**Product**
A single-seat racing simulator that moves in all six axes, with a steering wheel, pedals and three screens that travel with the driver.

**Who needs it and why**
- Operators of arcades and game centres. They sell short rides, change riders every few minutes and have no lifting gear.
- It must draw people from across the hall, so it should be lit and look finished from all sides.

**Ride**
- Payload: 220 kg.
- Travel: surge and sway 240 mm, heave 280 mm, pitch and roll ±12°, yaw ±13°.
- Speed: heave 250 mm/s; pitch and roll 15°/s.
- Acceleration: 3.5 m/s² in any direction.

**Site**
- Indoors, 5 to 35 °C, dusty.
- Moving envelope within 2.8 × 2.8 m and under a 2.7 m ceiling.
- Mass up to 650 kg. Two people must be able to move it across a level floor.
- Single-phase 220 V, 2.7 kW running.

**Use and safety**
- Places where riders step: 1,000 N. Console and screen support: 300 N by hand.
- The driver must not drop when the power fails.
- No commanded move, service moves included, may bring moving parts into contact.
- Electrical equipment to EN 60204-1. The operator fences the machine.
- Routine greasing without taking body panels off.

**Must accept the operators' spares**
- Screens with the VESA 200 × 200 pattern, M6.
- Seats with four M8 threads on 300 × 240 mm.
- Panel controls for 22 mm holes.

**Business**
- 100 machines a year.
- Factory cost up to €9,000; one-off tooling up to €15,000 in all.
- The maker builds amusement machines. It has sheet-metal, tube, welding, machining, woodworking, plastics, printing, coating and electronics shops, and regular suppliers of castings, forgings, extrusions, mouldings, gears and rubber.

## Design

## What 220 kg of riders asks of the motion

I allow about 200 kg for the cockpit and what moves with it, so 420 kg moves. Six legs that lean 27.5° at mid-stroke each carry 420 × 9.81 / (6 × 0.887) = 774 N at rest. Lopsided poses are worse. My estimate, still to be tested, is 2.6 kN in one leg at rest and about 5 kN with acceleration and the motor's own rotor. These two figures size the drive.

## Choosing how it moves

| Choice | Taken | Rejected, and why |
|---|---|---|
| Six axes | Six legs in a closed loop | Stacked slides and gimbals: the lowest axis carries all the others, and each needs its own frame and guides |
| Upper joints | Three high mounts, cockpit hung between them | Joints under the seat: with these legs parked, the joints are 1,171 mm above the floor and the rider's floor would lie above that. Hung, it is at 724 mm |
| Motor | In line with the screw | Beside it: a shorter leg, but a belt, two pulleys and a wider housing |
| Screw lead | 5 mm | 10 mm: 2.39 × 2π × 0.9 / 0.010 = 1,350 N, half the lopsided load |
| Base cover | Vacuum formed | Injection moulding: a tool about 1.4 m across would take the whole tooling budget |

The lower joints stand in pairs 370 mm apart, the middle of each pair 730 mm from the centre. The upper ones stand in pairs 150 mm apart, the middles at 875 mm.

## Pitch sets the stroke

At 12° of pitch the rear joints drop 875 × sin 12° = 182 mm, and their legs shorten by 164 mm. A 300 mm stroke gives only 150 mm either side of the middle, so it fails. I take 400 mm. The legs then run from 1,060 to 1,460 mm between joints and reach 14°.

## One leg, from motor to joint

- **Force:** a 750 W servo motor with 2.39 N·m gives 2.39 × 2π × 0.9 / 0.005 = 2,700 N, and the drive allows twice that.
- **Speed:** 3,000 rpm × 5 mm = 250 mm/s along the leg.
- **Holding:** a ball screw runs back under load, so each motor has a spring-applied brake.
- **Coupling:** motor shaft and screw each have their own bearings. A jaw coupling rated for 17 N·m takes up to 0.1 mm of offset between them. If its spider fails, the jaws still hold the load.
- **Bearings:** a matched 7202 angular contact pair takes the thrust. The upper buffer limits an end-stop blow to an estimated 11 kN, against 17 kN that the bearings bear.
- **Buckling:** if the whole 1,460 mm leg were only as stiff as its 35/23 mm rod, it would buckle at π² × 210,000 × 59,900 / 1,460² = 58 kN. The screw is slimmer. With a core of about 16 mm and at most 423 mm between its shoulder and the nut, it holds π² × 210,000 × 3,217 / 423² = 37 kN.
- **Joints:** crossed 16 mm pins swing ±43°. A bush sees 5,400 / 2 / (16 × 13) = 13 MPa. Two keys stop the piston turning, so a swivel at the rod's top frees the joint above.

## A cradle to hang the driver in

Three 55 × 3 mm tubes dip from mount to mount and carry a 6 mm floor. Gussets and cheeks tie their ends to 10 mm mount plates. The welds there should see about 45 MPa per g, to be tested. Seat, console and screen frame bolt on separately, so each can be changed.

## A base to stand on, roll and step over

A ring of 100 × 60 mm box section carries the leg pads. Six screw feet level the machine. With the feet raised it rolls on three castors rated 300 kg each. Riders step on the roof of a lit sign, 266 mm up, which two ribs stand on the deck. A foot that slips off lands in a valley in the cover, doubled from below by an 8 mm plate.

From the sign, as from the valley, the parked floor is about 460 mm up, and a rider could fall in one such climb. So a step of 6 mm steel stands between the legs on each side, its tread halfway at 495 mm. The parked cradle stays 195 mm above it, and at full yaw the nearest leg passes it at 54 mm. It is screwed to the pad after the legs, whose inner pins go in there. For the hand, the screen hoop runs on 130 mm past each side screen, about 1 m above the tread. A pull of 300 N there bends it with 300 × 486 / 2,160 = 68 MPa.

## Making 100 a year

| Pieces | Material | Process | Why, and what it asks |
|---|---|---|---|
| Base, steps, mounts, floor, plinth | steel S235 | sawing, laser, folding, welding | No tooling; flat blanks |
| Shrouds, console, vent hoods | steel DC01, mostly 1.2 to 2 mm | laser, folding | Straight bends, open corner seams |
| Cradle rails, screen hoop | S235 tube | tube bending | One radius in each tube |
| Base cover, nose | ABS V0, ABS | vacuum forming | One cheap raised tool each; sloping walls, round edges |
| Forks, head seats | ductile iron | sand casting, milling | 18 a machine repay the patterns; only working faces are cut |
| Barrel | aluminium 6063-T6 | extrusion | 600 × 0.51 m a year; bore, key grooves and switch slot come with the profile |
| Bearing block, piston, front cap | aluminium 6061-T6 | turning | Seats on one axis |
| Cross; swivel sleeve, bearing ring | steel C45 | milling; turning | Threads and pin seats |
| Rod | hardened shaft steel | turning | Bought ground and chromed; only its ends and flats are cut |
| Lit panels; lid | acrylic; MDF | laser; routing | Flat shapes |

Motors, drives, screws, bearings, couplings, seat, wheel, pedals, screens, switchgear and computer are bought.

## Power and leads across a moving gap

Mains passes a lockable switch, a 25 A residual-current breaker, a filter and a contactor, then a breaker for each drive. Each leg has four leads, for motor, encoder, switches and light. They loop from a gland in the cover to a clip on the leg's lower fork. One 25 mm conduit with seven leads hangs from the cockpit to the front valley, with slack for the whole travel.

## Keeping legs and cradle apart

Legs at opposite ends of their strokes could bring a shroud against the cradle, and no stop on a single leg prevents that. The controller therefore scales mixed moves to keep 45 mm, from the steps too. A second processor, which takes no commands, works out the gaps from the encoders, in service moves too. It opens the stop circuit when a gap would close to 25 mm.

## Building and servicing

1. Weld and coat base, cradle, console and screen frame.
2. Fit the electrical tray, then the cover with its glands and switches, the lid and the vents.
3. Bolt the six lower seats to their pads. Build each leg on the bench, shroud it and pin it into its seat.
4. Fit the signs and steps, lower the cradle onto six head seats, and add pedals, console, seat and screens.

With a leg parked, a plug in its shroud and the barrel's breather line up with the nut's grease nipple. Three guards in the cover each lead to a fan and two drives.

## Check against the brief

| Target | Verdict |
|---|---|
| Payload 220 kg | To be tested: estimated 2.6 kN against 2.7 kN rated, a thin margin. First the leg loads must be worked out with the cockpit's mass as drawn |
| Surge, sway 240; heave 280 mm | Met: 270 and 310 |
| Pitch, roll ±12°; yaw ±13° | Met: ±14° and ±15° |
| Heave 250 mm/s | Met: 275 at the top of travel, where it is slowest |
| Pitch, roll 15°/s | Met: about 18°/s near level, and 250 / 875 rad/s = 16°/s even where a leg pulls square to its joint's arm |
| 3.5 m/s² | To be tested: about 5 kN against 5.4 kN peak |
| 2.8 × 2.8 m | Met: about 2.4 m across in motion |
| 2.7 m ceiling | Met: 2.43 m with heave, pitch and roll at their limits |
| 650 kg, moved by two | Mass met on paper: planned at 500 kg, and now estimated at about 585. Pushing to be tested |
| 220 V, 2.7 kW | To be tested: 12 A × 220 V = 2.6 kW |
| 5 to 35 °C, dust | To be tested |
| 1,000 N underfoot | To be tested: about 130 MPa estimated in the sign's roof; steps, valleys and floor are still to be calculated |
| 300 N by hand | To be tested: about 30 MPa estimated in the console, 68 MPa at the handholds |
| No drop | Brakes on all six legs; to be tested |
| No contact | To be tested; it rests on controls, not on stops |
| EN 60204-1 | To be tested: main switch, stop circuit and earth studs are provided |
| Greasing | Met for the ball nuts, through the plugs. Piston keys and swivel bearings have no grease point, and need one unless tests show that their first fill lasts |
| Screens, seats, controls | Met: the given patterns, 200 × 200 for M6 and 300 × 240 for M8, and 22.5 mm panel holes |
| Lit, finished all round | Lights on rim, legs, signs, lid, header, back and pods; the look is to be judged on the first machine |
| 100 a year | Not shown: the processes suit it, but shop hours, with 600 legs a year, have to be added up |
| €9,000; €15,000 tooling | Not costed: parts, labour and tools must be priced before release. Vacuum forming, laser-cut sheet and in-line motors serve both targets |

Two more weaknesses stay open. Seat, wheel and pedals don't adjust, so riders above about 1.85 m must part their knees; the operators have yet to say whether they need a sliding seat. Six separate drives and their leads make the base crowded, and its heat in a 35 °C hall needs a calculation.

Each step takes only one foot at a time, and an open gap of 139 mm lies between its tread and the parked cradle. A foot fits through that gap, so it needs a flap or a deeper tread that clears the moving cradle; neither is in the model yet. How riders manage the climb is to be tested.

design.py (build123d, millimetres) builds the pieces and their assembly, and ends with product, the parts list, where each made piece names the folder of its shop programs. Its other words: bodies: what moves as one, the first standing still; joins: how the copies of a body hold; joints: a tree, each at 0 in the pose drawn; stops: copies that meet at the end of a range; loops: pins that close a linkage; couples: gears, screws, belts and cables; springs: their two ends; cables: drawn only; order: each copy with the way it comes from, and how far; show: about six seconds of the product at work; carries: the load of its use; yearly: how many are made in a year; spec: the ratings, loads, sizes and flows of such a product; drives: what moves each axis; tools: tool points with their payload. Part 1 of 5:

FILE: design.py
"""Six-axis racing simulator: a seat, a wheel and three screens in a tube cradle on six ball-screw legs."""

import math

from build123d import *


# ---- Geometry of the hexapod; x is the driver's right, y is forward
PAIRS = (-30, 90, 210)  # bearings of the three pairs of feet
MOUNTS = (270, 30, 150)  # bearings of the three high mounts: rear, front right, front left
FOOT_R, FOOT_T, FOOT_Z = 730, 185, 285  # lower joints: out, aside, up
HEAD_R, HEAD_T, HEAD_Z = 875, 75, 1345  # upper joints
SWAY, SURGE, PITCH, ROLL = 20, -30, -2.3, 1
STROKE, SPARE, LEAD = 400, 5, 5
MID_LENGTH = 1260  # between a leg's joints at mid-stroke; parked, the rear crowns stay 50 below the wing
CLEAR = {3: 3.4, 4: 4.5, 5: 5.5, 6: 6.6, 8: 9, 10: 11, 12: 14}
COUNTERBORE, COUNTERSINK = (11, 7), 2.24  # for M6 cap screws; ISO 10642, in diameters
EDGE_BREAK = 0.3  # cut edges of steel sheet are brushed or ground by so much before the coat; they are drawn square
INSERT = (5, 4, 4)  # brass heat-set insert: outside, thread, length
CLINCH = {4: (5.4, 7.9, 2), 5: (6.4, 8.7, 2), 6: (8.7, 11, 4)}  # self-clinching nuts in thin sheet: hole, body and height

# ---- Base
BASE_R, DECK_Z, DECK_T, RIM_H, RIM_T = 900, 175, 3, 80, 2
BEAM_R, BEAM_W, BEAM_H, BEAM_WALL, BEAM_VENT, SPOKE_W, HUB_D, HUB_WALL = 725, 100, 60, 3, 10, 40, 80, 4
FRAME_Z = DECK_Z - DECK_T - BEAM_H
OUTRIGGER_END, LEVELLER_R, FOOT_PLATE_T = 894, 875, 12  # outriggers and plates
PAD_D, SOLE_T = 66, 4
CASTOR_AT, CASTOR_D = (820, -150), 75
CASTOR_TOP, CASTOR_HOLES, CASTOR_T = (85, 100), (60, 80), 5  # heavy-duty castor with the 100 x 85 top plate of EN 12532
PLATE_T, SEAT_T = 12, 10  # pads and ears; seat plates
PAD_SIZE, SEAT_SIZE, SEAT_HOLES = (170, 540), (142, 92), (108, 58)
PILLAR_R, PILLAR_D, PILLAR_TAP = 335, 20, 16
COVER_Z, COVER_WALL, COVER_GAP, DRUM_R, DRUM_Z, HATCH_R = 408, 4, 1.5, 365, 428, 300
VALLEY_IN, VALLEY_OUT, VALLEY_HALF, VALLEY_FLARE = (DRUM_R, 310), (610, 215), 125, 24  # the floor between two lobes, as (out, up), and its walls
PAIR_FACE, LOBE_FACE, CORNER_FACE = (620, 530), (625, 490), (685, 550)  # how far out each facet is, at the deck and at the top
LID_R, LID_BORE_R, LID_T, DISC_R, GLOW_T, DISC_T, ACRYLIC_T = 371, 60, 18, 285, 15, 3, 6
GABLE_FACE, GABLE_FOOT, GABLE_TOP, GABLE_L, FIN_T, GLUE_LINE = (640, 582), 350, 195, 290, 10, 0.15
VENT_FOOT, VENT_TOP, VENT_Z, VENT_T, VENT_BORDER = (760, 228), (633, 153), 350, 2, 20
VENT_SCREW = (725, 120)
SERVICE_R, SERVICE_W, SERVICE_CORNER = 543, 260, 10  # behind each vent panel a notch in the cover leads to a fan and two drives
GUARD_SIZE, GUARD_T, GUARD_FOOT, GUARD_SCREWS = (300, 174), 1.2, 4, [(-140, 90), (140, 90)]  # the slotted guard that closes it
GABLE_WINDOW, GABLE_WINDOW_Y = (310, 166), 103  # the guard comes out through it
SIGN_R, SIGN_HALF, SIGN_TOP_HALF, SIGN_Z, SIGN_BACK, SIGN_T, DIFFUSER_T = 935, 290, 212, (92, 205, 266), 825, 1.5, 1
SIGN_SCREW, SIGN_HOOD_T, SIGN_RIB_Y = (836, 304), 3, 90  # riders board over the sign: two ribs stand its roof on the deck
SIGN_LIGHT_R, DOUBLER_SIZE, DOUBLER_T = 870, (210, 210), 8  # a foot that slips lands on the valley's floor, which is doubled from below
BOARDING = PAIRS[::2]  # the conduit lies in the front valley
STEP_Z, STEP_T, STEP_HALF, STEP_R = 495, 6, 60, 670  # a step halfway from the sign's roof to the parked floor; its cheeks stay 54 clear of the legs at full yaw
STEP_TREAD, STEP_FOOT, STEP_HOLES = (200, 160), (160, 220), (130, 192)  # its screws are reached past the tread
TRAY_R, TRAY_T, TRAY_GAP, TRAY_SCREW_R, SPACER_D = 520, 3, 10, 495, 12
TRAY_NOTCH = (365, 380)  # under each valley, where nothing stands: from, and width
TRAY_Z = DECK_Z + TRAY_GAP + TRAY_T
DRIVE_R, DRIVE_SPREAD, FAN_R, LIGHT_HOLE = 405, 38, 440, (550, -60)
GROMMET_D, LAMP_HOLE, TRAY_EARTH, DECK_EARTH, FLOOR_EARTH = 25, 10, (40, 105), (450, 375), (-250, 215)
CONDUIT_D, CONDUIT_BORE, CONDUIT_BASE = 25, 21, (0, 460, 335)  # it leaves by the left wall of the front valley
GLAND_HOLE, GLAND_THREAD, GLAND_REACH = 25.5, 12, 24  # M25 x 1.5 glands
LEADS = ((8, (0, 4.5)), (6, (-5, -3)), (4, (5.5, -2.5)), (4, (1, -6.5)))  # motor, encoder, switches, light: size, and place in their gland
LIGHT_BAR, SHORT_BAR = (330, 22, 8), (160, 22, 8)  # those behind the lit panels

# ---- Cross joints
PIN_D, PIN_L, BUSH_D, BUSH_L, BUSH_FLANGE = 16, 20, 20, 13, 2  # ISO 7379 shoulder screws in flanged bushes
SHOULDER_SCREWS, PIN_PLAY = {12: (10, 16, 18, 9, 6), 16: (12, 18, 24, 11, 8)}, 0.03  # ISO 7379: thread and its length, head and its height, key; the shoulder is f9
BUSH_PRESS, BUSH_PLAY = 0.05, 0.06  # pressed in, a bush closes by 0.04; one mandrel then sizes both of an axis in line, 0.05 clear of the pins
SHIM_T = 0.5  # the shims are chosen to suit each welded seat
CROSS_W, CROSS_H, CROSS_CUT, CROSS_TAP, PILOT_L = 56, 32, 11, 27, 4  # each pin's shoulder sits in an H7 pilot, bored in line with the opposite one
EAR_IN, EAR_R = CROSS_W / 2 + BUSH_FLANGE + 0.1, 19
FORK_W, FORK_BASE, FORK_REACH, HEAD_SEAT_REACH, FORK_HOLES, YOKE_FILLET = 52, 12, 46, 56, (34, 32), 2  # the fork's base clears the seat's ears at any length of the legs

# ---- Cylinder, by distance from the lower joint
TUBE_S, TUBE_D, TUBE_BORE, TUBE_SEAT, FLOOR_T = FORK_REACH + FORK_BASE, 114.3, 106.3, 107.5, 8
MOTOR_S, MOTOR_W, MOTOR_L, MOTOR_PILOT, MOTOR_PCD, MOTOR_SHAFT = 213, 80, 141, 70, 90, (19, 35)  # 80 mm servo flange
MOTOR_KEYWAY, MOTOR_KEY_L = (13, 20), 10  # the keyway's start and length; a short key, bonded at its inner end, stays inside the coupling's hub
SPIGOT_L, BLOCK_L, BLOCK_D, RADIAL_Z, BLOCK_SINK = 35, 92, 102, 27, 62
COUPLING_Z, COUPLING_D, COUPLING_L, COUPLING_HUB_L = 7, 42, 50, 17  # jaw coupling; its spider takes up the offset between the motor's shaft and the screw
JAWS, JAW_BORE, SPIDER_BORE, SPIDER_T = 3, 25, 19.2, 12  # the motor's shaft ends in the spider's bore; the jaws interlock, and hold the load if the spider fails
COUPLING_S, JAW_ANGLE, SPIDER_GAP = MOTOR_S + COUPLING_Z, 360 / (4 * JAWS), (COUPLING_L - 2 * COUPLING_HUB_L - SPIDER_T) / 2
BEARING_Z, BEARING = 66, (15, 35, 11)  # a matched pair of 7202, back to back; the lock nut closes them to their ground preload
RING_D, RING_BORE, RING_L, SPANNER_HOLES, FINE = 42, 26, 8, (33, 3), 1.5
MOTOR_TAP, RADIAL_TAP, NUT_TAP, CROWN_TAP, ACCESS_D = 14, 11, 12, 11, 12
MOTOR_TURN, PLUG_WINDOW = 135, (52, 72, 12)  # the bearing of the motor's plugs, and the window in the tube at which they are reached
CLAMP_X, CLAMP_SEAT, CLAMP_SLIT = 15.5, 5, 1.5  # how far the coupling's M5 clamp screws lie off its axis, and their heads from the middle of the slit; its width
ACCESS_Z = COUPLING_Z + COUPLING_L - COUPLING_HUB_L / 2
BEARING_S = MOTOR_S + BEARING_Z
RING_S, BARREL_S = BEARING_S + 2 * BEARING[2], MOTOR_S + BLOCK_L
BARREL_W, BORE, PORT, SLOT_X = 75, 63, 58, 17  # cylinder profile, its bore drawn to H11
KEYS, KEY_W, KEY_L, KEY_H, KEY_FLOOR = (90, 270), 8, 30, 8, 26  # two greased keys share the screw's torque, 0.7 MPa at the motor's rating
SCREW_D, SCREW_L, SCREW_END_D = 20, 488, 10  # its end passes bearings and lock nut with the key in
SCREW_FLATS = (17, 7, 10)  # they hold it against the lock nut: across, middle above the shoulder, length
NUT_D, NUT_L, NUT_FLANGE, NUT_FLATS, NUT_PCD, NUT_SINK = 34, 46, (57, 12), 40, 45, (9.5, 5.5)  # nut 20 x 5; its screws' heads lie in the flange, clear of the buffer
PISTON_D, PISTON_L, BAND, MAGNET, KEY_Z = 62, 54, (59.6, 2, 10), (56, 46, 5), 29  # grooves: root, start, width
LOW_BUFFER, LOW_BUFFER_T = (48, 24), 10  # a leg at full speed, 15 J, squeezes it by 4.5 mm with 10 kN
HIGH_BUFFER, HIGH_BUFFER_T = (55, 41), 18  # polyurethane, 90 Shore A, solid after 9 mm; 34 J, at half as fast again, squeeze it by 6.5 mm with 11 kN, and the bearing bears 17
NUT_S = RING_S + RING_L + LOW_BUFFER_T + SPARE + STROKE / 2  # at mid-stroke
PISTON_TOP = NUT_S + NUT_FLANGE[1] + PISTON_L
GREASE_S, BREATHER_D, GREASE_HOLE = NUT_S - STROKE / 2 + NUT_FLANGE[1] / 2, 10, 16  # parked, the nut's nipple lies in line with the breather and a plug in the shroud
CAP_SPIGOT, CAP_L, CAP_D, CAP_PCD, ROD_BUSH, WIPER = 5, 27, 100, 70, (39, 20), (45, 7)
ROD_BUSH_PRESS, ROD_BUSH_PLAY = 0.04, 0.06  # pressed in, the bush closes by 0.03 and runs 0.06 clear of the f7 rod
CAP_S = PISTON_TOP + STROKE / 2 + SPARE + HIGH_BUFFER_T + CAP_SPIGOT
ROD_D, ROD_BORE, ROD_THREAD, ROD_END_L, ROD_L = 35, 23, 30, 18, 510  # rod tube, sold ground to f7 and hard chromed; 15 mm of its fine thread bear more than its wall
SLEEVE_D, SLEEVE_GAP, SWIVEL_D, SWIVEL_L, SWIVEL_BUSH, SWIVEL_PRESS = 42, 1, 12, 50, (16, 25), 0.04  # the swivel's pin is tightened to 20 Nm
THRUST_D, THRUST_L, THRUST_WASHER = 26, 7.5, 2.75  # needle thrust bearings AXK 1226 between LS washers, one on each side of the sleeve's rib
DISC_SPRING, DISC_FREE, DISC_FITTED = (25, 12.2, 1.5), 2.05, 1.65  # DIN 2093 A 25; two in series clamp both bearings with 2 to 2.9 kN, more than a leg pulls in play
ROD_FLATS, SLEEVE_FLATS, FLAT_L, FLAT_IN = 32, 36, 18, 14  # for spanners, so far in from the top; the nut's flats hold the piston

# ---- Shroud
SHROUD_CUT, SHROUD_T, SHROUD_S, SHROUD_TOP_T, SLEEVE_BEND = 25, 1.2, TUBE_S - 3, 2, 6
SHROUD_W = TUBE_D + 2 * SHROUD_T + 0.1  # it lies on the motor tube
SHROUD_SCREW_Z, SHROUD_SEAM = 120, 0.3  # its halves come off sideways
CUFF_Z, CUFF_SEAM, CUFF_BRIDGE = 215, 1.5, 7  # the seam round it above the motor is a slit in each side, with bridges at the bends
SHROUD_L = CAP_S + CAP_L - SHROUD_S
COLLAR_W, COLLAR_CUT, COLLAR_H, COLLAR_T, CROWN_W, CROWN_CUT = 150, 24, 72, 3, 156, 28
FIN_SPAN, FIN_SLOT, FIN_H = (130, 700), (260, 640), 30
CHEVRONS, CHEVRON_Z, CHEVRON_PITCH, GILL_Z, GILL_PITCH = 5, 350, 55, 692, 35

# ---- Cockpit, from the middle of the upper joints
RAIL_D, RAIL_WALL, RAIL_OUT, RAIL_LEAN, RAIL_DROP, RAIL_SLOPE, RAIL_FLAT, RAIL_END, RAIL_BEND = 55, 3, 438, 4, 495, 57.5, 215, 666, 110
MOUNT_Z, MOUNT_T, MOUNT_IN, MOUNT_OUT, MOUNT_HALF = HEAD_SEAT_REACH + FORK_BASE, 10, 745, 950, 130
MOUNT_TOP, RAIL_HIGH = MOUNT_Z + MOUNT_T, MOUNT_Z - RAIL_D / 2
RAIL_LOW = RAIL_HIGH - RAIL_DROP * math.cos(math.radians(RAIL_LEAN))
MOUNT_HOLES = [(r, t) for r in (790, 930) for t in (-56, 56)]  # under the covers
WEB_T, WEB_IN, FASCIA_R, SKIN_T = 6, 765, 982, 1.5
GUSSET_T, GUSSET_REACH, GUSSET_TIP, GUSSET_VENT = 6, (46.5, 88), 16, 8  # it closes a rail's end and ties it to the web and across the mount plate: reach inward and outward
CHEEK_SIZE = (56, 36)  # it hangs the rail's outer side on the plate; with both, a weld's toe sees 45 MPa per g at the rated load
PAN_T, PAN_REACH, JOIST, JOIST_Y = 6, 430, (40, 25, 2), 165  # the joists under the floor
PAN_Z = RAIL_LOW + PAN_T
PLINTH_HALF, PLINTH_Y, PLINTH_Z, PLINTH_T, CHAIR_HOLES = 210, (-330, 45), -270, 3, (300, 240)
SKIRT_Z, SKIRT_T, LOUVRES, LOUVRE_Y, LOUVRE_PITCH, LOUVRE_SIZE = (-430, -360), 3, 7, -110, 43, (54, 16)  # the louvred plate on each side of the plinth
CHAIR_Y, CHAIR_BASE_T, RECLINE, BACK_Y = -135, 25, 6, -335
BACK_HALF, BACK_TOP, BACK_FOOT, BACK_BRIDGE = 135, (-545, -50), -385, 8
PIPE_D, PIPE_WALL, PIPE_SWEEP, TRIM_X, PIPE_ENDS = 45, 1.5, 30, 218, ((-432, -125), (-395, -195), (-352, -262))
WING_HALF, WING_H, WING_DEPTH, WING_T = 432, 86, 30, 3
POD_SIZE, POD_R, POD_WALL, POD_Z, PODS = (65, 70), 20, 2, -36, ((234, 180), (312, 158), (392, 143))  # pods: x and length
NOSE_Y, NOSE_TRIM, NOSE_WALL, NOSE_RECESS, NOSE_Z = -982, -930, 2.4, 28, -25
NOSE_BROW = (50, 14)  # the facet over the hexagon: where it starts, and how far back it lies at the top
LENS_T, LENS_GROOVES = 3, (14, 25)  # the lenses on the nose's cheeks, ribbed along the hexagon
LENS_HOLES, LENS_GRIP = [(24, 11), (140, 52), (80, 68)], LENS_T + GLUE_LINE + NOSE_WALL  # M3 screws, with nuts inside the nose
NOSE_SCREWS, BACK_HOLE = [(-22, 0), (22, 0)], (-360, -385)
SCREEN_W, SCREEN_H, SCREEN_T, SCREEN_HUMP, SCREEN_Y, SCREEN_Z, SCREEN_TURN, VESA = 818, 458, 42, 22, 650, 339, 60, 200
HUMP_SIZE, HUMP_STEP, HUMP_BAND = (SCREEN_W - 40, SCREEN_H - 160), 14, 150  # the back rises in two steps, the second a band across it
VESA_T, HOOP_D, HOOP_WALL, HOOP_BEND, GRIP_L, SCREEN_EARTH = 4, 40, 2, 100, 130, (0, -165)  # the hoop's ends stand out past the side screens, as handholds
POST_HALF, POST_T, POST_FOOT_T, POST_Z, POST_OUT = 40, 3, 6, 400, (945, 885)
HEADER_HALF, HEADER_H, HEADER_Y = (294, 209), 122, 672
DASH_HALF, DASH_T, WELL_HALF = 335, 2, 295
DASH = ((372, -133), (357, 13), (388, 125), (540, 125), (587, 39), (470, -133))  # its side view, from the knees over the top
RECESS_HALF, RECESS_TOP, RECESS_END = 165, -5, 445  # the dash is cut back over the shins
WELL_FOOT, WELL_PLATE_T = (154, 290), 6  # cheeks and wall stand on the foot plates, from the cheeks' heels to the wall
WELL_PLATE = [(288, 150), (336, 150), (336, 272), (316, 304), (126, 304), (126, 256), (280, 256), (288, 248)]  # the right one
WELL_HOLES = [(313, 170), (313, 262), (150, 271)]
WHEEL_Y, WHEEL_Z, WHEEL_D, WHEEL_BASE_Y, WHEEL_HOLES = 245, 150, 250, 462, (100, 100)
PEDAL_Y, PEDAL_X, PEDAL_Z, PEDAL_PLATE, PEDAL_HOLES = 530, 62, 22, (232, -75, 88), [(-100, -62), (100, -62), (0, 72)]  # the pivots; the plate and its holes from there
TREADLE, PEDAL_RAKE, PEDAL_TRAVEL = (90, 240), 48, 15  # the heels lie 800 before the back pad and 510 under the wheel; a mid-size man's knees stand at 115 degrees, 30 clear of its rim
TREADLE_Z, SPRING_Y, SPRING_D, SPRING_BORE, SPRING_L = 14, 44, 18, 13.6, 42  # from the pivot; the return springs, 50 long when free and 8.6 N/mm, ask 18 to 50 N of the foot
TOE_HALF, TOE_END, TOE_DROP, TOE_FLOOR_T, TOE_GAP = 130, 628, 20, 3, 1  # the pedals' floor hangs before the front rail, behind the footwell
TOE_TOP, TOE_ROOF = -165, ((685, -212), (762, -315))  # the box over it, from the wall to its tip

UP, DOWN = Vector(0, 0, 1), Vector(0, 0, -1)
UNDER = Plane(origin=(0, 0, 0), x_dir=(1, 0, 0), z_dir=DOWN)
ON_BASE = (Align.CENTER, Align.CENTER, Align.MIN)
HANGING = (Align.CENTER, Align.CENTER, Align.MAX)


# ======== Helpers
def sin(degrees):
    return math.sin(math.radians(degrees))


def cos(degrees):
    return math.cos(math.radians(degrees))


def tan(degrees):
    return math.tan(math.radians(degrees))


def polar(r, degrees):
    return r * cos(degrees), r * sin(degrees)


def circle_of(pcd, start=0, count=4):
    return [polar(pcd / 2, start + k * 360 / count) for k in range(count)]


def corners(w, h):
    return [(i * w / 2, j * h / 2) for i in (-1, 1) for j in (-1, 1)]


def octagon(w, cut):
    """A square with its corners cut off, anticlockwise."""
    a, b = w / 2, w / 2 - cut
    return [(a, -b), (a, b), (b, a), (-b, a), (-a, b), (-a, -b), (-b, -a), (b, -a)]


def both_sides(half):
    """An outline from its right half."""
    return [*half, *((-x, y) for x, y in reversed(half) if x)]


def clipped_box(w, h, cut=8):
    """A rectangle with its corners cut off."""
    return both_sides([(w / 2 - cut, -h / 2), (w / 2, cut - h / 2), (w / 2, h / 2 - cut), (w / 2 - cut, h / 2)])


def chevron(half, rise, width):
    return both_sides([(0, -width), (half, -rise - width), (half, -rise), (0, 0)])


def slab(outline, thickness, plane=Plane.XY, mode=Mode.ADD):
    """Extrudes an outline from a plane, in the part that is being built."""
    face = Face(Wire.make_polygon([plane.from_local_coords(p) for p in outline]))
    extrude(face, amount=thickness, dir=plane.z_dir, mode=mode)


def turned(profile, mode=Mode.ADD):
    """Revolves a profile of (diameter, z) about Z, in the part that is being built."""
    revolve(Face(Wire.make_polygon([(d / 2, 0, z) for d, z in profile])), Axis.Z, mode=mode)


def drilled(points, d, depth=None, plane=Plane.XY, tip=False):
    """Holes down from a plane, in the part that is being built; without a depth they go 40 either way."""
    deep, start = (depth, 0) if depth else (40, 40)
    section = [(0, 0, start), (d / 2, 0, start), (d / 2, 0, -deep), (0, 0, -deep - tip * d / 2 / tan(59))]
    drill = Solid.revolve(Face(Wire.make_polygon(section)), 360, Axis.Z)
    add([drill.moved(plane.location * Pos(*p)) for p in points], mode=Mode.SUBTRACT)


def tapped(points, size, depth, plane=Plane.XY):
    """Blind threads, drilled three pitches deeper."""
    core, pitch = {4: (3.3, 0.7), 5: (4.2, 0.8), 6: (5, 1), 8: (6.8, 1.25)}[size]
    drilled(points, size, depth, plane)
    drilled(points, core, depth + 3 * pitch, plane, tip=True)


def radial(degrees, r, z):
    """The plane that touches a cylinder about Z, facing out."""
    return Plane((*polar(r, degrees), z), x_dir=(*polar(1, degrees + 90), 0), z_dir=(*polar(1, degrees), 0))


def through(a, b, c):
    """The plane through three points that run anticlockwise, its x from the first to the second."""
    a, b, c = Vector(a), Vector(b), Vector(c)
    return Plane(a, x_dir=b - a, z_dir=(b - a).cross(c - a))


def onto(plane, point, way):
    """Where a point meets a plane when it moves that way."""
    point, way = Vector(point), Vector(way)
    return point + way * ((plane.origin - point).dot(plane.z_dir) / way.dot(plane.z_dir))


def faceted(planes, inset=0):
    """The solid that lies behind all these planes."""
    solid = Solid.make_box(4000, 4000, 4000, Plane((-2000, -2000, -2000)))
    for plane in planes:
        solid = solid.split(plane.offset(-inset), keep=Keep.BOTTOM)
    return solid


def folded(t, *faces, r=None):
    """Sheet of thickness t, folded with an inside radius r, or t. Each face lists its corners on the show side, the first one
    anticlockwise. A face is bent from the first earlier face with which it shares an edge; other shared edges are open seams."""
    faces, bends, back, r = [[Vector(p) for p in face] for face in faces], [], {}, r or t
    sides = lambda face: list(zip(face, face[1:] + face[:1]))
    normal = lambda face: sum((a.cross(b) for a, b in sides(face)), Vector()).normalized()
    shared = lambda f, g: [(i, j) for i, (a, b) in enumerate(sides(f)) for j, (c, d) in enumerate(sides(g)) if a == d and b == c]
    for k in range(1, len(faces)):
        parent = next(p for p in range(k) if shared(faces[p], faces[k]) or shared(faces[p], faces[k][::-1]))
        if not shared(faces[parent], faces[k]):
            faces[k].reverse()
        for p in range(k):
            for i, j in shared(faces[p], faces[k]):
                a, b = sides(faces[p])[i]
                angle = normal(faces[p]).get_angle(normal(faces[k]))
                outward = normal(faces[p]).cross(normal(faces[k])).dot(b - a) > 0
                back[p, i] = back[k, j] = (r + t * outward) * tan(angle / 2) if p == parent else t * tan(angle / 2) + 0.2
                if p == parent:
                    bends.append((p, i, k, j, angle, outward))
    flats = []
    for k, face in enumerate(faces):
        inward = [normal(face).cross(b - a).normalized() for a, b in sides(face)]
        flat = []
        for i, corner in enumerate(face):
            u, v, du, dv = inward[i - 1], inward[i], back.get((k, (i - 1) % len(face)), 0), back.get((k, i), 0)
            c = u.dot(v)
            flat.append(corner + (u * (du - c * dv) + v * (dv - c * du)) / (1 - c * c))
        flats.append(flat)
    solids = [Solid.extrude(Face(Wire.make_polygon(flat)), normal(flat) * -t) for flat in flats]
    for p, i, k, j, angle, outward in bends:
        (a, b), (c, d), n = sides(flats[p])[i], sides(flats[k])[j], normal(flats[p])
        along = (b - a).normalized()
        relief = [t * any((f, e % len(faces[f])) in back for f, e in end) for end in (((p, i - 1), (k, j + 1)), ((p, i + 1), (k, j - 1)))]
        a, b = a + along * (max(0, (d - a).dot(along)) + relief[0]), b + along * (min(0, (c - b).dot(along)) - relief[1])
        axis = Axis(a - n * (r + t), along) if outward else Axis(a + n * r, -along)
        solids.append(Solid.revolve(Face(Wire.make_polygon([a, b, b - n * t, a - n * t])), angle, axis))
    return solids[0].fuse(*solids[1:]).clean()


def bent_tube(points, d, wall, radius):
    with BuildPart() as tube:
        with BuildLine() as path:
            FilletPolyline(*points, radius=radius)
        with BuildSketch(Plane(points[0], z_dir=Vector(points[1]) - Vector(points[0]))):
            Circle(d / 2)
            Circle(d / 2 - wall, mode=Mode.SUBTRACT)
        sweep(path=path.line)
    return tube.part


def box_tube(w, h, wall, length, r=None, mitre=0):
    """A length of box section along Y, about the origin, w along X."""
    r = r or 2 * wall
    with BuildPart() as tube:
        with BuildSketch(Plane.XZ):
            RectangleRounded(w, h, r)
            RectangleRounded(w - 2 * wall, h - 2 * wall, r - wall, mode=Mode.SUBTRACT)
        extrude(amount=length / 2 + w, both=True)
        for end in (-1, 1):
            split(bisect_by=Plane((0, end * length / 2, 0), z_dir=(-sin(mitre), end * cos(mitre), 0)), keep=Keep.BOTTOM)
    return tube.part


def ring(outer, inner, height):
    with BuildPart() as part:
        turned([(inner, 0), (outer, 0), (outer, height), (inner, height)])
    return part.part


def flat_piece(outline, t, *holes):
    """A plate from z = 0 up, with holes as (points, diameter)."""
    with BuildPart() as plate:
        slab(outline, t)
        for points, d in holes:
            drilled(points, d)
    return plate.part


def rolled_strip(r, t, height, degrees):
    """Part of a hoop about Z, centred on +X; r is its outside."""
    with BuildPart() as strip:
        side = radial(-degrees / 2, 0, 0)
        revolve(Face(Wire.make_polygon([side.from_local_coords((0, z, x)) for x, z in ((r - t, 0), (r, 0), (r, height), (r - t, height))])), Axis.Z, degrees)
    return strip.part


# ======== Where the legs stand
COCKPIT = Pos(SWAY, SURGE, HEAD_Z) * Rot(0, ROLL, 0) * Rot(PITCH, 0, 0)
SIDES = (-1, 1)


def point(frame, *xyz):
    return (frame * Pos(*xyz)).position


def way(frame, *xyz):
    return (point(frame, *xyz) - frame.position).normalized()


def joint_centres(pair, side):
    """The two ends of a leg with the cockpit level."""
    return point(Rot(0, 0, pair), FOOT_R, side * FOOT_T, FOOT_Z), point(Rot(0, 0, pair + side * 60), HEAD_R, -side * HEAD_T, HEAD_Z)


LEVEL_LEG = joint_centres(0, 1)[1] - joint_centres(0, 1)[0]
SEAT_TURN = math.degrees(math.atan2(-LEVEL_LEG.X, LEVEL_LEG.Y))  # the seats' pins lie square to the leg's lean
SLEEVE_L = MID_LENGTH - TUBE_S - SLEEVE_GAP - PISTON_TOP - ROD_L


def foot_seat(side):
    """A lower seat in its pair's frame; its pins lie along X."""
    return Pos(FOOT_R, side * FOOT_T) * Rot(0, 0, side * SEAT_TURN)


def head_seat(side):
    """An upper seat in its mount's frame; its pins lie along Y."""
    return Pos(HEAD_R, -side * HEAD_T) * Rot(0, 0, side * (SEAT_TURN - 60) - 90)


class Leg:
    """The frames of one leg's links, and how far it stands from mid-stroke."""

    def __init__(self, pair, side):
        self.pair, self.side = pair, side
        self.seat = Rot(0, 0, pair) * foot_seat(side)
        self.head_seat = COCKPIT * Rot(0, 0, pair + side * 60) * head_seat(side)
        self.foot, self.head = point(self.seat, 0, 0, FOOT_Z), self.head_seat.position
        self.axis = (self.head - self.foot).normalized()
        self.out = (self.head - self.foot).length - MID_LENGTH
        self.foot_cross, upright = self.cross_joint(self.foot, way(self.seat, 1, 0, 0))
        self.barrel = upright * Rot(0, 0, 180 if side < 0 else 0)  # each cylinder is pinned in with its leads' clip toward its own gland
        self.head_cross, self.fork = self.cross_joint(self.head, way(self.head_seat, 0, 1, 0))
        self.rod = self.barrel * Pos(0, 0, self.out)
        self.shroud = self.barrel * Pos(0, 0, SHROUD_S) * Rot(0, 0, 45)

    def cross_joint(self, centre, pin):
        other = self.axis.cross(pin).normalized()
        return Plane(centre, x_dir=pin, z_dir=pin.cross(other)).location, Plane(centre, x_dir=other.cross(self.axis), z_dir=self.axis).location


LEGS = [Leg(pair, side) for pair in PAIRS for side in SIDES]
FLIP = Rot(180, 0, 0)


# ======== Standard parts
def hex_socket(across, z, depth):
    slab(circle_of(across / cos(30), count=6), -depth, Plane.XY.offset(z), Mode.SUBTRACT)


def make_cap_screw(d, length):  # ISO 4762
    head, key = {3: (5.5, 2.5), 4: (7, 3), 5: (8.5, 4), 6: (10, 5), 8: (13, 6), 10: (16, 8)}[d]
    with BuildPart() as screw:
        turned([(0, -length), (d, -length), (d, 0), (head, 0), (head, d), (0, d)])
        hex_socket(key, d, d / 2)
    return screw.part


def make_button_screw(d, length):  # ISO 7380
    head, key = {3: (5.7, 2), 4: (7.6, 2.5), 5: (9.5, 3), 6: (10.5, 4), 8: (14, 5)}[d]
    with BuildPart() as screw:
        turned([(0, -length), (d, -length), (d, 0), (head, 0), (head, 0.15 * d), (0.85 * d, 0.55 * d), (0, 0.55 * d)])
        hex_socket(key, 0.55 * d, 0.35 * d)
    return screw.part


def make_flange_screw(d, length):  # ribbed under its flange
    flange, head, key = {6: (13.6, 10, 5), 8: (17, 13, 6)}[d]
    with BuildPart() as screw:
        turned([(0, -length), (d, -length), (d, 0), (flange, 0), (flange, 1.2), (head, 2), (head, d), (0, d)])
        hex_socket(key, d, d / 2)
    return screw.part


def make_sunk_screw(d, length):  # ISO 10642
    with BuildPart() as screw:
        turned([(0, -length), (d, -length), (d, -0.62 * d), (COUNTERSINK * d, 0), (0, 0)])
        hex_socket(5 * d / 8, 0, 0.4 * d)
    return screw.part


def make_nut(d, across, height):
    return flat_piece(circle_of(across / cos(30), count=6), height, ([(0, 0)], d))


def make_clinch_nut(d):  # z = 0 is the back of the sheet
    shank, body, height = CLINCH[d]
    with BuildPart() as nut:
        turned([(d, -0.9), (shank, -0.9), (shank, 0), (body, 0), (body, height), (d, height)])
    return nut.part


def make_insert():  # z = 0 is the face of the wall
    outer, inner, length = INSERT
    with BuildPart() as insert:
        turned([(inner, -length), (outer, -length), (outer, 0), (inner, 0)])
    return insert.part


def make_shoulder_screw(d, length):  # ISO 7379; z = 0 is the shoulder
    size, reach, head, height, key = SHOULDER_SCREWS[d]
    with BuildPart() as screw:
        turned([(0, -reach), (size - 2, -reach), (size, 1 - reach), (size, 0), (d - PIN_PLAY, 0), (d - PIN_PLAY, length), (head, length), (head, length + height), (0, length + height)])
        hex_socket(key, length + height, 0.75 * key)
    return screw.part


def make_joint_bush():  # z = 0 is the seat of the flange
    bore, outside = PIN_D + BUSH_PLAY, BUSH_D + BUSH_PRESS
    with BuildPart() as bush:
        turned([(bore, -BUSH_FLANGE), (26, -BUSH_FLANGE), (26, 0), (outside, 0), (outside, BUSH_L), (bore, BUSH_L)])
    return bush.part


def make_disc_spring():  # DIN 2093, as it is fitted
    outer, inner, t = DISC_SPRING
    with BuildPart() as spring:
        turned([(inner, DISC_FITTED - t), (outer, 0), (outer, t), (inner, DISC_FITTED)])
    return spring.part


def make_p_clip(bore, reach, height):  # DIN 3016, rubber lined, round its M4 screw; the loop lies reach aside and height up, along Y
    with BuildPart() as clip:
        with BuildSketch(Plane.XZ):
            Polygon((-6, 0), (reach, 0), (reach, 2), (-6, 2), align=None)
            with Locations((reach, height)):
                Circle(height - 0.3)
                Circle(bore / 2, mode=Mode.SUBTRACT)
        extrude(amount=4.5, both=True)
        drilled([(0, 0)], CLEAR[4])
    return clip.part


# ======== Cross joints
CLIP_Y, CLIP_TAP = 5, 8  # the screw of the leads' clip, in the side of the fork's base
CLIP_FACE = Plane((-FORK_W / 2, CLIP_Y, FORK_REACH + FORK_BASE / 2), x_dir=(0, 1, 0), z_dir=(-1, 0, 0))


def make_seat_plate():
    return flat_piece(clipped_box(*SEAT_SIZE), SEAT_T, (corners(*SEAT_HOLES), CLEAR[10]))


def ear_outline(foot_half, reach):
    """An ear round the origin that widens to its foot, reach below."""
    with BuildSketch(mode=Mode.PRIVATE) as ear:
        slope = math.degrees(math.acos(EAR_R / math.hypot(foot_half, reach)) - math.atan2(reach, foot_half))
        x, y = polar(EAR_R, slope)
        with BuildLine():
            Polyline((-x, y), (-foot_half, -reach), (foot_half, -reach), (x, y))
            ThreePointArc((x, y), (0, EAR_R), (-x, y))
        make_face()
    return ear.sketch


def make_seat_ear():
    outline = ear_outline(36, FOOT_Z - DECK_Z - PLATE_T - SEAT_T)
    with BuildPart() as ear:
        extrude(outline, amount=PLATE_T, dir=UP)
        drilled([(0, 0)], BUSH_D)
    return ear.part


def yoke(reach, fork):
    """Two ears on a base that lies reach above their pins, which run along Y."""
    ears = Plane(origin=(0, 0, 0), x_dir=(1, 0, 0), z_dir=(0, 1, 0)) * ear_outline(FORK_W / 2, reach)
    half, top = EAR_IN + BUSH_L, Plane.XY.offset(reach + FORK_BASE)
    with BuildPart() as part:
        extrude(ears, amount=half, both=True)
        with Locations((0, 0, reach)):
            Box(FORK_W, 2 * half, FORK_BASE, align=ON_BASE)
            Box(2 * FORK_W, 2 * EAR_IN, 2 * reach, align=HANGING, mode=Mode.SUBTRACT)
        fillet([e for e in part.edges().filter_by(Axis.X) if (abs(e.center().Y) - EAR_IN) ** 2 + (e.center().Z - reach) ** 2 < 0.01], YOKE_FILLET)
        drilled([(0, 0)], BUSH_D, 2 * half, Plane.XZ.offset(half))
        drilled(corners(*FORK_HOLES), 8, FORK_BASE, top)
        if fork:
            drilled([(0, 0)], SHOULDER_SCREWS[SWIVEL_D][0], FORK_BASE, top)
            tapped([(0, 0)], 4, CLIP_TAP, CLIP_FACE)
    return part.part


def make_fork():
    return yoke(FORK_REACH, fork=True)


def make_head_seat():
    return yoke(HEAD_SEAT_REACH, fork=False)


def make_cross():
    with BuildPart() as cross:
        slab(octagon(CROSS_W, CROSS_CUT), CROSS_H, Plane.XY.offset(-CROSS_H / 2))
        for turn in (0, 90, 180, 270):
            for d, depth in ((10.2, CROSS_W / 2), (SHOULDER_SCREWS[PIN_D][0], CROSS_TAP), (PIN_D, PILOT_L)):
                drilled([(0, 0)], d, depth, radial(turn, CROSS_W / 2, 0))
    return cross.part


# ======== Cylinder
TUBE_L, LEAD_NOTCH = MOTOR_S + SPIGOT_L - TUBE_S, (44, 143)  # the notch for the leg's leads: radius, bearing
NOTCH_W, LEAD_BUNDLE = 18, 14.4
RING_TOP = RING_S + RING_L - MOTOR_S
TUBE_MOUTH = [(TUBE_SEAT + 1, TUBE_L), (TUBE_SEAT, TUBE_L - 0.5), (TUBE_SEAT, TUBE_L - SPIGOT_L - 1), (TUBE_BORE, TUBE_L - SPIGOT_L - 2)]
BLOCK_OUTSIDE = [(TUBE_SEAT - 2.2, 0), (TUBE_SEAT - 0.2, 1), (TUBE_SEAT - 0.2, SPIGOT_L), (114, SPIGOT_L), (114, SPIGOT_L + 6), (BLOCK_D, SPIGOT_L + 6),
                 (BLOCK_D, BLOCK_L), (BORE - 0.3, BLOCK_L), (BORE - 0.3, RING_TOP - 1), (BORE - 2.3, RING_TOP)]
BLOCK_MOTOR_BORE = [(MOTOR_PILOT + 1, 0), (MOTOR_PILOT + 0.05, 0.5), (MOTOR_PILOT + 0.05, 4), (50, 4), (50, BEARING_Z - 6), (30, BEARING_Z - 6)]
BLOCK_BEARING_BORE = [(RING_D, RING_TOP), (RING_D, RING_TOP - RING_L - 4), (BEARING[1] + 1, RING_TOP - RING_L - 4), (BEARING[1], RING_TOP - RING_L - 4.5),
                      (BEARING[1], BEARING_Z), (30, BEARING_Z)]
PISTON_OUTSIDE = [(PISTON_D - 1, 0), (PISTON_D, 0.5), (PISTON_D, PISTON_L - 1), (PISTON_D - 2, PISTON_L)]
PISTON_BORE = [(NUT_D + 1, 0), (NUT_D + 0.05, 0.5), (NUT_D + 0.05, PISTON_L - ROD_END_L), (ROD_THREAD, PISTON_L - ROD_END_L), (ROD_THREAD, PISTON_L)]
CAP_OUTSIDE = [(BORE - 2.3, -CAP_SPIGOT), (BORE - 0.3, 1 - CAP_SPIGOT), (BORE - 0.3, 0), (CAP_D, 0), (CAP_D, CAP_L - 1), (CAP_D - 2, CAP_L)]
ROD_BUSH_Z = CAP_L - WIPER[1] - 1 - ROD_BUSH[1]
CAP_BORE = [(WIPER[0] + 1, CAP_L), (WIPER[0], CAP_L - 0.5), (WIPER[0], CAP_L - WIPER[1]), (ROD_BUSH[0] + 1, CAP_L - WIPER[1]), (ROD_BUSH[0], CAP_L - WIPER[1] - 0.5),
            (ROD_BUSH[0], ROD_BUSH_Z), (ROD_D + 1, ROD_BUSH_Z), (ROD_D + 1, -CAP_SPIGOT)]
ROD_END = [(ROD_THREAD - 2, ROD_END_L), (ROD_THREAD, ROD_END_L - 1), (ROD_THREAD, 3), (ROD_THREAD - 2.2, 3), (ROD_THREAD - 2.2, 0), (ROD_D - 2, 0), (ROD_D, -2)]  # from its shoulder
SLEEVE_OUTSIDE = [(SLEEVE_D - 2, 0), (SLEEVE_D, 1), (SLEEVE_D, SLEEVE_L - 1), (SLEEVE_D - 2, SLEEVE_L)]
RIB_TOP, SWIVEL_RIB = SLEEVE_L + SLEEVE_GAP - THRUST_L, SWIVEL_L - 2 * (THRUST_L + DISC_FITTED)
SLEEVE_STEP, SWIVEL_BUSH_Z = RIB_TOP - SWIVEL_RIB, RIB_TOP - SWIVEL_BUSH[1] - 1
SLEEVE_BORE = [(ROD_THREAD, 0), (ROD_THREAD, ROD_END_L + 4), (ROD_THREAD - 1.6, ROD_END_L + 4), (ROD_THREAD - 1.6, SLEEVE_STEP), (SWIVEL_D + 2, SLEEVE_STEP)]
SLEEVE_SEATS = [(THRUST_D + 0.4, SLEEVE_L), (THRUST_D + 0.4, RIB_TOP), (SWIVEL_BUSH[0] + 1, RIB_TOP), (SWIVEL_BUSH[0], RIB_TOP - 0.5), (SWIVEL_BUSH[0], SWIVEL_BUSH_Z), (SWIVEL_D + 2, SWIVEL_BUSH_Z)]
MOTOR_PLUGS = [(43, 8, -70), (43, -8, -108)]  # power and brake; encoder
WINDOW_FACE = radial(0, TUBE_D / 2, MOTOR_S - TUBE_S + sum(z for _, _, z in MOTOR_PLUGS) / 2)
SHROUD_TAPS = [radial(angle, TUBE_D / 2, SHROUD_S + SHROUD_SCREW_Z - TUBE_S) for angle in (0, 180)]
TUBE_HOLES = [radial(angle, TUBE_D / 2, TUBE_L - SPIGOT_L + RADIAL_Z) for angle in (45, 135, 225, 315)]
NUT_HOLES, NUT_PORT = [polar(NUT_PCD / 2, angle) for angle in (60, 120, 240, 300)], radial(0, NUT_FLATS / 2, NUT_FLANGE[1] / 2)
TIP_D, TIP_L, TIP_SPIGOT = ROD_BORE - 0.4, 12, (12, 6)


def make_motor_floor():
    with BuildPart() as floor:
        with BuildSketch():
            Circle(TUBE_BORE / 2 - 0.2)
            SlotCenterPoint(polar(LEAD_NOTCH[0] + 10, LEAD_NOTCH[1]), polar(*LEAD_NOTCH), NOTCH_W, mode=Mode.SUBTRACT)
        extrude(amount=FLOOR_T)
        drilled(corners(*FORK_HOLES), CLEAR[8])
    return floor.part


def make_motor_tube():  # its window lies toward +X
    with BuildPart() as tube:
        turned([(TUBE_BORE, 0), (TUBE_D, 0), (TUBE_D, TUBE_L), *TUBE_MOUTH])
        with BuildSketch(WINDOW_FACE):
            RectangleRounded(*PLUG_WINDOW)
        extrude(amount=-TUBE_D / 4, mode=Mode.SUBTRACT)
        for face in TUBE_HOLES:
            drilled([(0, 0)], CLEAR[6], 8, face)
        for face in SHROUD_TAPS:
            drilled([(0, 0)], 4, 8, face)
    return tube.part


def make_motor_case():  # z = 0 is its flange; the plugs lie toward +X
    with BuildPart() as case:
        with BuildSketch():
            Rectangle(MOTOR_W, MOTOR_W)
            Circle(52, mode=Mode.INTERSECT)
        extrude(amount=22 - MOTOR_L)
        Cylinder(38, MOTOR_L, align=HANGING)
        Cylinder(MOTOR_PILOT / 2, 3, align=ON_BASE)
        with Locations(*[(x, y, -8) for x, y in corners(MOTOR_W - 10, MOTOR_W - 10)]):
            Box(20, 20, MOTOR_L, align=HANGING, mode=Mode.SUBTRACT)
        with Locations(*MOTOR_PLUGS):
            Box(13, 14, 22)
        drilled(circle_of(MOTOR_PCD, 45), CLEAR[6], 8)
        drilled([(0, 0)], MOTOR_SHAFT[0] + 0.1, 43, Plane.XY.offset(3))
    return case.part


def make_motor_shaft():
    with BuildPart() as shaft:
        turned([(0, -39.9), (MOTOR_SHAFT[0], -39.9), (MOTOR_SHAFT[0], MOTOR_SHAFT[1]), (0, MOTOR_SHAFT[1])])
        with Locations((-9, 0, MOTOR_KEYWAY[0])):
            Box(6, 6, MOTOR_KEYWAY[1], align=ON_BASE, mode=Mode.SUBTRACT)
            Box(6, 6, MOTOR_KEY_L, align=ON_BASE)  # DIN 6885 key
    return shaft.part


def claws(first, count, z, height):
    """The jaws of a coupling's hub or the legs of its spider, in the part that is being built."""
    for k in range(count):
        start = first + k * 360 / count - JAW_ANGLE / 2
        flank = [(*polar(d / 2, start), z + rise) for d, rise in ((JAW_BORE, 0), (COUPLING_D, 0), (COUPLING_D, height), (JAW_BORE, height))]
        revolve(Face(Wire.make_polygon(flank)), Axis.Z, JAW_ANGLE)


def clamp_hub(bore, keyway, z, jaws_z, first_jaw):
    """A coupling's slit hub from z up, with its clamp screw and its jaws; the keyway's width and depth are those of DIN 6885."""
    seat, screw = Plane((CLAMP_X, CLAMP_SEAT, z + COUPLING_HUB_L / 2), z_dir=(0, 1, 0)), make_cap_screw(5, 14)
    with BuildPart() as hub:
        turned([(bore, z), (COUPLING_D, z), (COUPLING_D, z + COUPLING_HUB_L), (bore, z + COUPLING_HUB_L)])
        with Locations((-bore / 2, 0, z)):
            Box(2 * keyway[1], keyway[0], COUPLING_HUB_L, align=ON_BASE, mode=Mode.SUBTRACT)
        with Locations((COUPLING_D / 2, 0, z)):
            Box(COUPLING_D, CLAMP_SLIT, COUPLING_HUB_L, align=ON_BASE, mode=Mode.SUBTRACT)
        drilled([(0, 0)], 9, COUPLING_D / 2, seat.offset(COUPLING_D / 2))
        add(seat.location * screw)
        claws(first_jaw, JAWS, jaws_z, SPIDER_T + SPIDER_GAP)
    return hub.part


def make_coupling():  # its hub on the motor's shaft, clamped 4 off the pilot; z = 0 is that end, for the spider and the other hub too
    return clamp_hub(MOTOR_SHAFT[0], (6, 2.8), 0, COUPLING_HUB_L, -JAW_ANGLE)


def make_coupling_spider():  # it is preloaded between the jaws, and drawn as it sits
    z = COUPLING_HUB_L + SPIDER_GAP
    with BuildPart() as spider:
        turned([(SPIDER_BORE, z), (JAW_BORE, z), (JAW_BORE, z + SPIDER_T), (SPIDER_BORE, z + SPIDER_T)])
        claws(0, 2 * JAWS, z, SPIDER_T)
    return spider.part


def make_coupling_hub():  # on the screw's end; it is clamped last, through the hole in the bearing block
    return clamp_hub(SCREW_END_D, (3, 1.4), COUPLING_L - COUPLING_HUB_L, COUPLING_HUB_L + SPIDER_GAP, JAW_ANGLE)

def make_bearing_block():
    with BuildPart() as block:
        turned([*BLOCK_OUTSIDE, *BLOCK_BEARING_BORE, *BLOCK_MOTOR_BORE[::-1]])
        tapped(circle_of(MOTOR_PCD), 6, MOTOR_TAP, UNDER)
        drilled(corners(PORT, PORT), COUNTERBORE[0], BLOCK_SINK, UNDER)
        drilled(corners(PORT, PORT), CLEAR[6], BLOCK_L, UNDER)
        for turn in (0, 90, 180, 270):
            tapped([(0, 0)], 6, RADIAL_TAP, radial(turn, TUBE_SEAT / 2, RADIAL_Z))
        drilled([(-CLAMP_X, 0)], ACCESS_D, 40, radial(90, BLOCK_D / 2, ACCESS_Z))  # for the key that clamps the coupling
    return block.part


def make_bearing_inner():
    return ring(24, BEARING[0], BEARING[2])


def make_bearing_outer():
    with BuildPart() as race:
        w = BEARING[2]
        turned([(29, 0), (BEARING[1], 0), (BEARING[1], w), (29, w), (29, w - 1), (24.1, w - 1), (24.1, 1), (29, 1)])
    return race.part


def make_lock_nut():
    with BuildPart() as nut:
        turned([(BEARING[0], 0), (25, 0), (25, 6), (22, 8), (BEARING[0], 8)])
        with PolarLocations(12.5, 4):
            Box(4, 4, 20, mode=Mode.SUBTRACT)
    return nut.part


def make_bearing_ring():
    with BuildPart() as part:
        turned([(RING_BORE, 0), (RING_D, 0), (RING_D, RING_L - 1), (RING_D - 2, RING_L), (RING_BORE, RING_L)])
        drilled(circle_of(SPANNER_HOLES[0], count=2), SPANNER_HOLES[1])  # for a pin spanner
    return part.part


def spanner_flats(across, z, length=FLAT_L):
    """Two flats across X, in the part that is being built."""
    for angle in (0, 180):
        slab(both_sides([(across, -length / 2), (across, length / 2)]), 10, radial(angle, across / 2, z), Mode.SUBTRACT)


def make_ball_screw():  # z = 0 is the shoulder that bears on the bearings
    end, neck = MOTOR_S + MOTOR_SHAFT[1] + 2 - RING_S, -2 * BEARING[2] - 8.5
    with BuildPart() as screw:
        turned([(0, end), (SCREW_END_D, end), (SCREW_END_D, neck), (BEARING[0], neck), (BEARING[0], -2 * BEARING[2]), (BEARING[0] + 0.01, -2 * BEARING[2]), (BEARING[0] + 0.01, 0),
                (SCREW_D, 0), (SCREW_D, SCREW_L - TIP_SPIGOT[1]),
                (TIP_SPIGOT[0], SCREW_L - TIP_SPIGOT[1]), (TIP_SPIGOT[0], SCREW_L), (0, SCREW_L)])
        with Locations((0.3 - SCREW_END_D / 2, 0, end + 10)):
            Box(3, 3, 14)  # DIN 6885 key
        spanner_flats(*SCREW_FLATS)
        drilled([(0, 0)], 5, 14, Plane.XY.offset(SCREW_L))
    return screw.part


def make_ball_nut():
    with BuildPart() as nut:
        turned([(SCREW_D + 0.1, 0), (NUT_FLANGE[0], 0), NUT_FLANGE, (NUT_D, NUT_FLANGE[1]), (NUT_D, NUT_L), (SCREW_D + 0.1, NUT_L)])
        Box(NUT_FLATS, 2 * NUT_FLANGE[0], 2 * NUT_L, mode=Mode.INTERSECT)
        drilled(NUT_HOLES, CLEAR[5], NUT_FLANGE[1], UNDER)
        drilled(NUT_HOLES, *NUT_SINK, UNDER)
        drilled([(0, 0)], 6, 7, NUT_PORT)  # the grease port, and its passage to the balls
        drilled([(0, 0)], 3, NUT_FLATS / 2, NUT_PORT)
    return nut.part


def make_tip_guide():
    with BuildPart() as guide:
        turned([(TIP_SPIGOT[0] + 0.1, 0), (TIP_D - 2, 0), (TIP_D, 1), (TIP_D, TIP_L), (CLEAR[5], TIP_L), (CLEAR[5], TIP_SPIGOT[1]), (TIP_SPIGOT[0] + 0.1, TIP_SPIGOT[1])])
    return guide.part


def make_piston():
    with BuildPart() as piston:
        turned([*PISTON_OUTSIDE, *PISTON_BORE[::-1]])
        for root, z, width in (BAND, MAGNET):
            turned([(root, z), (BORE, z), (BORE, z + width), (root, z + width)], Mode.SUBTRACT)
        tapped(NUT_HOLES, 5, NUT_TAP, UNDER)
        with BuildSketch(*[radial(angle, KEY_FLOOR, KEY_Z) for angle in KEYS]):
            SlotOverall(KEY_L, KEY_W, rotation=90)
        extrude(amount=KEY_H, mode=Mode.SUBTRACT)
    return piston.part


def make_piston_key():
    with BuildPart() as key:
        with BuildSketch():
            SlotOverall(KEY_L - 0.1, KEY_W - 0.1, rotation=90)
        extrude(amount=KEY_H)
    return key.part


def barrel_section():
    with BuildSketch(mode=Mode.PRIVATE) as section:
        RectangleRounded(BARREL_W, BARREL_W, 8)
        Circle(BORE / 2, mode=Mode.SUBTRACT)
        with PolarLocations(BORE / 2, len(KEYS), KEYS[0]):
            Rectangle(6, KEY_W + 0.2, mode=Mode.SUBTRACT)
        with Locations((SLOT_X, BARREL_W / 2 - 3.5)):  # T-slot for the limit switches
            Rectangle(6.4, 4, mode=Mode.SUBTRACT)
            Rectangle(4.4, 8, align=(Align.CENTER, Align.MIN), mode=Mode.SUBTRACT)
        with Locations(*corners(PORT, PORT)):
            Circle(2.5, mode=Mode.SUBTRACT)
    return section.sketch


BARREL_L, PORT_DEPTH, BREATHER_FACE = CAP_S - BARREL_S, 21, radial(0, BARREL_W / 2, GREASE_S - BARREL_S)


def make_barrel():  # its ends are milled square to the bore; block and cap are screwed tight with the rod run up to each, which centres them
    section = barrel_section()
    with BuildPart() as barrel:
        extrude(section, amount=BARREL_L)
        drilled(corners(PORT, PORT), 6, PORT_DEPTH, Plane.XY.offset(BARREL_L))
        drilled(corners(PORT, PORT), 6, PORT_DEPTH, Plane.XY.offset(PORT_DEPTH))
        drilled([(0, 0)], BREATHER_D, 8, BREATHER_FACE)
    return barrel.part


def make_grease_nipple():  # DIN 3405, for a needle nozzle
    with BuildPart() as nipple:
        slab(circle_of(7 / cos(30), count=6), 3)
        turned([(0, -5), (6, -5), (6, 0), (0, 0)])
        turned([(0, -5), (2, -5), (2, 1), (5.5, 3), (0, 3)], Mode.SUBTRACT)
    return nipple.part


def make_breather():  # it filters the air that the piston draws, and comes out for the grease gun
    with BuildPart() as plug:
        turned([(4, -5), (BREATHER_D, -5), (BREATHER_D, 0), (14, 0), (14, 5), (4, 5)])
        hex_socket(5, 5, 4)
    return plug.part


def make_limit_switch():
    return flat_piece(both_sides([(3.2, -2), (3.2, 2), (2.1, 2), (2.1, 5)]), 28)


def make_rod():  # z = 0 is the shoulder on the piston
    with BuildPart() as rod:
        turned([(ROD_BORE, -ROD_END_L), *[(d, -z) for d, z in ROD_END], *[(d, ROD_L + z) for d, z in ROD_END[::-1]], (ROD_BORE, ROD_L + ROD_END_L)])
        spanner_flats(ROD_FLATS, ROD_L - FLAT_IN)  # they stay 20 above the wiper
    return rod.part


def make_front_cap():
    with BuildPart() as cap:
        turned([*CAP_OUTSIDE, *CAP_BORE])
        top = Plane.XY.offset(CAP_L)
        drilled(corners(PORT, PORT), *COUNTERBORE, top)
        drilled(corners(PORT, PORT), CLEAR[6], CAP_L, top)
        tapped(circle_of(CAP_PCD), 5, CROWN_TAP, top)
    return cap.part


def make_wiper():  # pressed in; its lip, 1.3 smaller when free, is drawn as it lies on the rod
    with BuildPart() as wiper:
        seat, lip = WIPER[0] + 0.15, ROD_D
        turned([(ROD_D + 3, 0), (seat, 0), (seat, WIPER[1]), (ROD_D + 4, WIPER[1]), (ROD_D + 1, WIPER[1] + 3), (lip, WIPER[1] + 3), (lip, WIPER[1])])
    return wiper.part


def make_low_buffer():
    return ring(*LOW_BUFFER, LOW_BUFFER_T)


def make_high_buffer():
    return ring(*HIGH_BUFFER, HIGH_BUFFER_T)


def make_swivel_sleeve():
    with BuildPart() as sleeve:
        turned([*SLEEVE_OUTSIDE, *SLEEVE_SEATS, *SLEEVE_BORE[::-1]])
        spanner_flats(SLEEVE_FLATS, SLEEVE_L - FLAT_IN)
    return sleeve.part


# ======== Shroud
SHROUD_CORNER = (SHROUD_W - SHROUD_CUT) * cos(45)
GREASE_FACE = radial(135, SHROUD_CORNER, GREASE_S - SHROUD_S)


def half_octagon(w, cut, short=SHROUD_SEAM):
    """Four sides of an octagon, the first and the last cut short for the seam."""
    edge = [Vector(*p) for p in octagon(w, cut)[:5]]
    for end, near in ((0, 1), (4, 3)):
        edge[end] += (edge[near] - edge[end]).normalized() * short
    return edge


def half_sleeve(w, cut, t, height):
    """Four of the eight sides of a sleeve; two of these close it."""
    edge = half_octagon(w, cut, t * tan(22.5) + SHROUD_SEAM)
    return folded(t, *[[a, b, b + UP * height, a + UP * height] for a, b in zip(edge, edge[1:])], r=SLEEVE_BEND)


def make_shroud_half():
    gill = both_sides([(7, 0), (11, -5), (11, 1), (8, 5)])
    with BuildPart() as half:
        add(half_sleeve(SHROUD_W, SHROUD_CUT, SHROUD_T, SHROUD_L))
        for turn in (0, 90):
            flat, corner = radial(turn, SHROUD_W / 2, 0), radial(turn + 45, SHROUD_CORNER, 0)
            slab(both_sides([(ACRYLIC_T / 2 + 0.3, FIN_SLOT[0]), (ACRYLIC_T / 2 + 0.3, FIN_SLOT[1])]), -3, flat, Mode.SUBTRACT)
            for k in range(CHEVRONS):
                for side in SIDES:
                    slab([(x + side * 17.5, y + CHEVRON_Z + k * CHEVRON_PITCH + 12) for x, y in chevron(10, 17, 8)], -3, flat, Mode.SUBTRACT)
            for k in range(3):
                slab([(x, y + GILL_Z + k * GILL_PITCH) for x, y in gill], -3, corner, Mode.SUBTRACT)
            for side, reach in ((flat, SHROUD_W / 2 - SHROUD_CUT), (corner, SHROUD_CUT * cos(45))):
                slab(both_sides([(reach - CUFF_BRIDGE, CUFF_Z), (reach - CUFF_BRIDGE, CUFF_Z + CUFF_SEAM)]), -3, side, Mode.SUBTRACT)
        drilled([(0, 0)], CLEAR[4], 3, radial(90, SHROUD_W / 2, SHROUD_SCREW_Z))
        drilled([(0, 0)], GREASE_HOLE, 3, GREASE_FACE)
    return half.part


def make_shroud_plug():
    with BuildPart() as plug:
        d = GREASE_HOLE
        turned([(0, 1), (d + 1, 1), (d + 3, 0), (d, 0), (d, -SHROUD_T), (d + 1, -SHROUD_T), (d - 1, -4), (d - 3, -4), (d - 3, 0), (0, 0)])
    return plug.part


def make_shroud_top():
    with BuildPart() as top:
        slab(half_octagon(SHROUD_W + 4, SHROUD_CUT + 1), SHROUD_TOP_T)
        drilled([(0, 0)], ROD_D + 7)
        drilled(circle_of(CAP_PCD, 45)[:2], CLEAR[5])
    return top.part


def make_shroud_crown():
    return flat_piece(octagon(CROWN_W, CROWN_CUT), ACRYLIC_T, ([(0, 0)], ROD_D + 9), (circle_of(CAP_PCD, 45), CLEAR[5]))


def make_shroud_fin():  # x out from the shroud's face, y along the leg
    (a, b), (c, d) = FIN_SPAN, (FIN_SLOT[0] + 0.5, FIN_SLOT[1] - 0.5)
    return flat_piece([(0, a), (12, a), (FIN_H, a + 22), (FIN_H, b - 35), (8, b), (0, b), (0, d), (-4, d), (-4, c), (0, c)], ACRYLIC_T)


def make_collar_half():
    with BuildPart() as half:
        add(half_sleeve(COLLAR_W, COLLAR_CUT, COLLAR_T, COLLAR_H))
    return half.part


def make_collar_ring():
    return flat_piece([*half_octagon(COLLAR_W + 5, COLLAR_CUT + 1.5), *half_octagon(SHROUD_W + 2 * GLUE_LINE, SHROUD_CUT + 0.1)[::-1]], ACRYLIC_T)


def make_light_bar(length, width, height):
    with BuildPart() as bar:
        Box(length, width, height, align=ON_BASE)
    return bar.part


# ======== Base
def facet(bearing, reach):
    """A facet of the base cover: origin at the deck, x level, y up the slope."""
    frame = Rot(0, 0, bearing)
    return through(point(frame, reach[0], 0, DECK_Z), point(frame, reach[0], 1, DECK_Z), point(frame, reach[1], 0, COVER_Z))


def spot(plane, x, y, z=0):
    return plane.location * Pos(x, y, z)


def around(bearings, points):
    return [polar(math.hypot(*p), b + math.degrees(math.atan2(p[1], p[0]))) for b in bearings for p in points]


SIXTHS = (*PAIRS, *MOUNTS)
LOBE, GABLE = facet(0, LOBE_FACE), facet(0, GABLE_FACE)
BUTTON_FACE, SPEAKER_FACE, INLET_FACE = facet(-60, CORNER_FACE), facet(-120, CORNER_FACE), facet(120, CORNER_FACE)
BUTTONS = [(-8, 222), (-4, 175), (0, 128)]  # stop, start, reset
SPEAKER_AT = (15, 185)
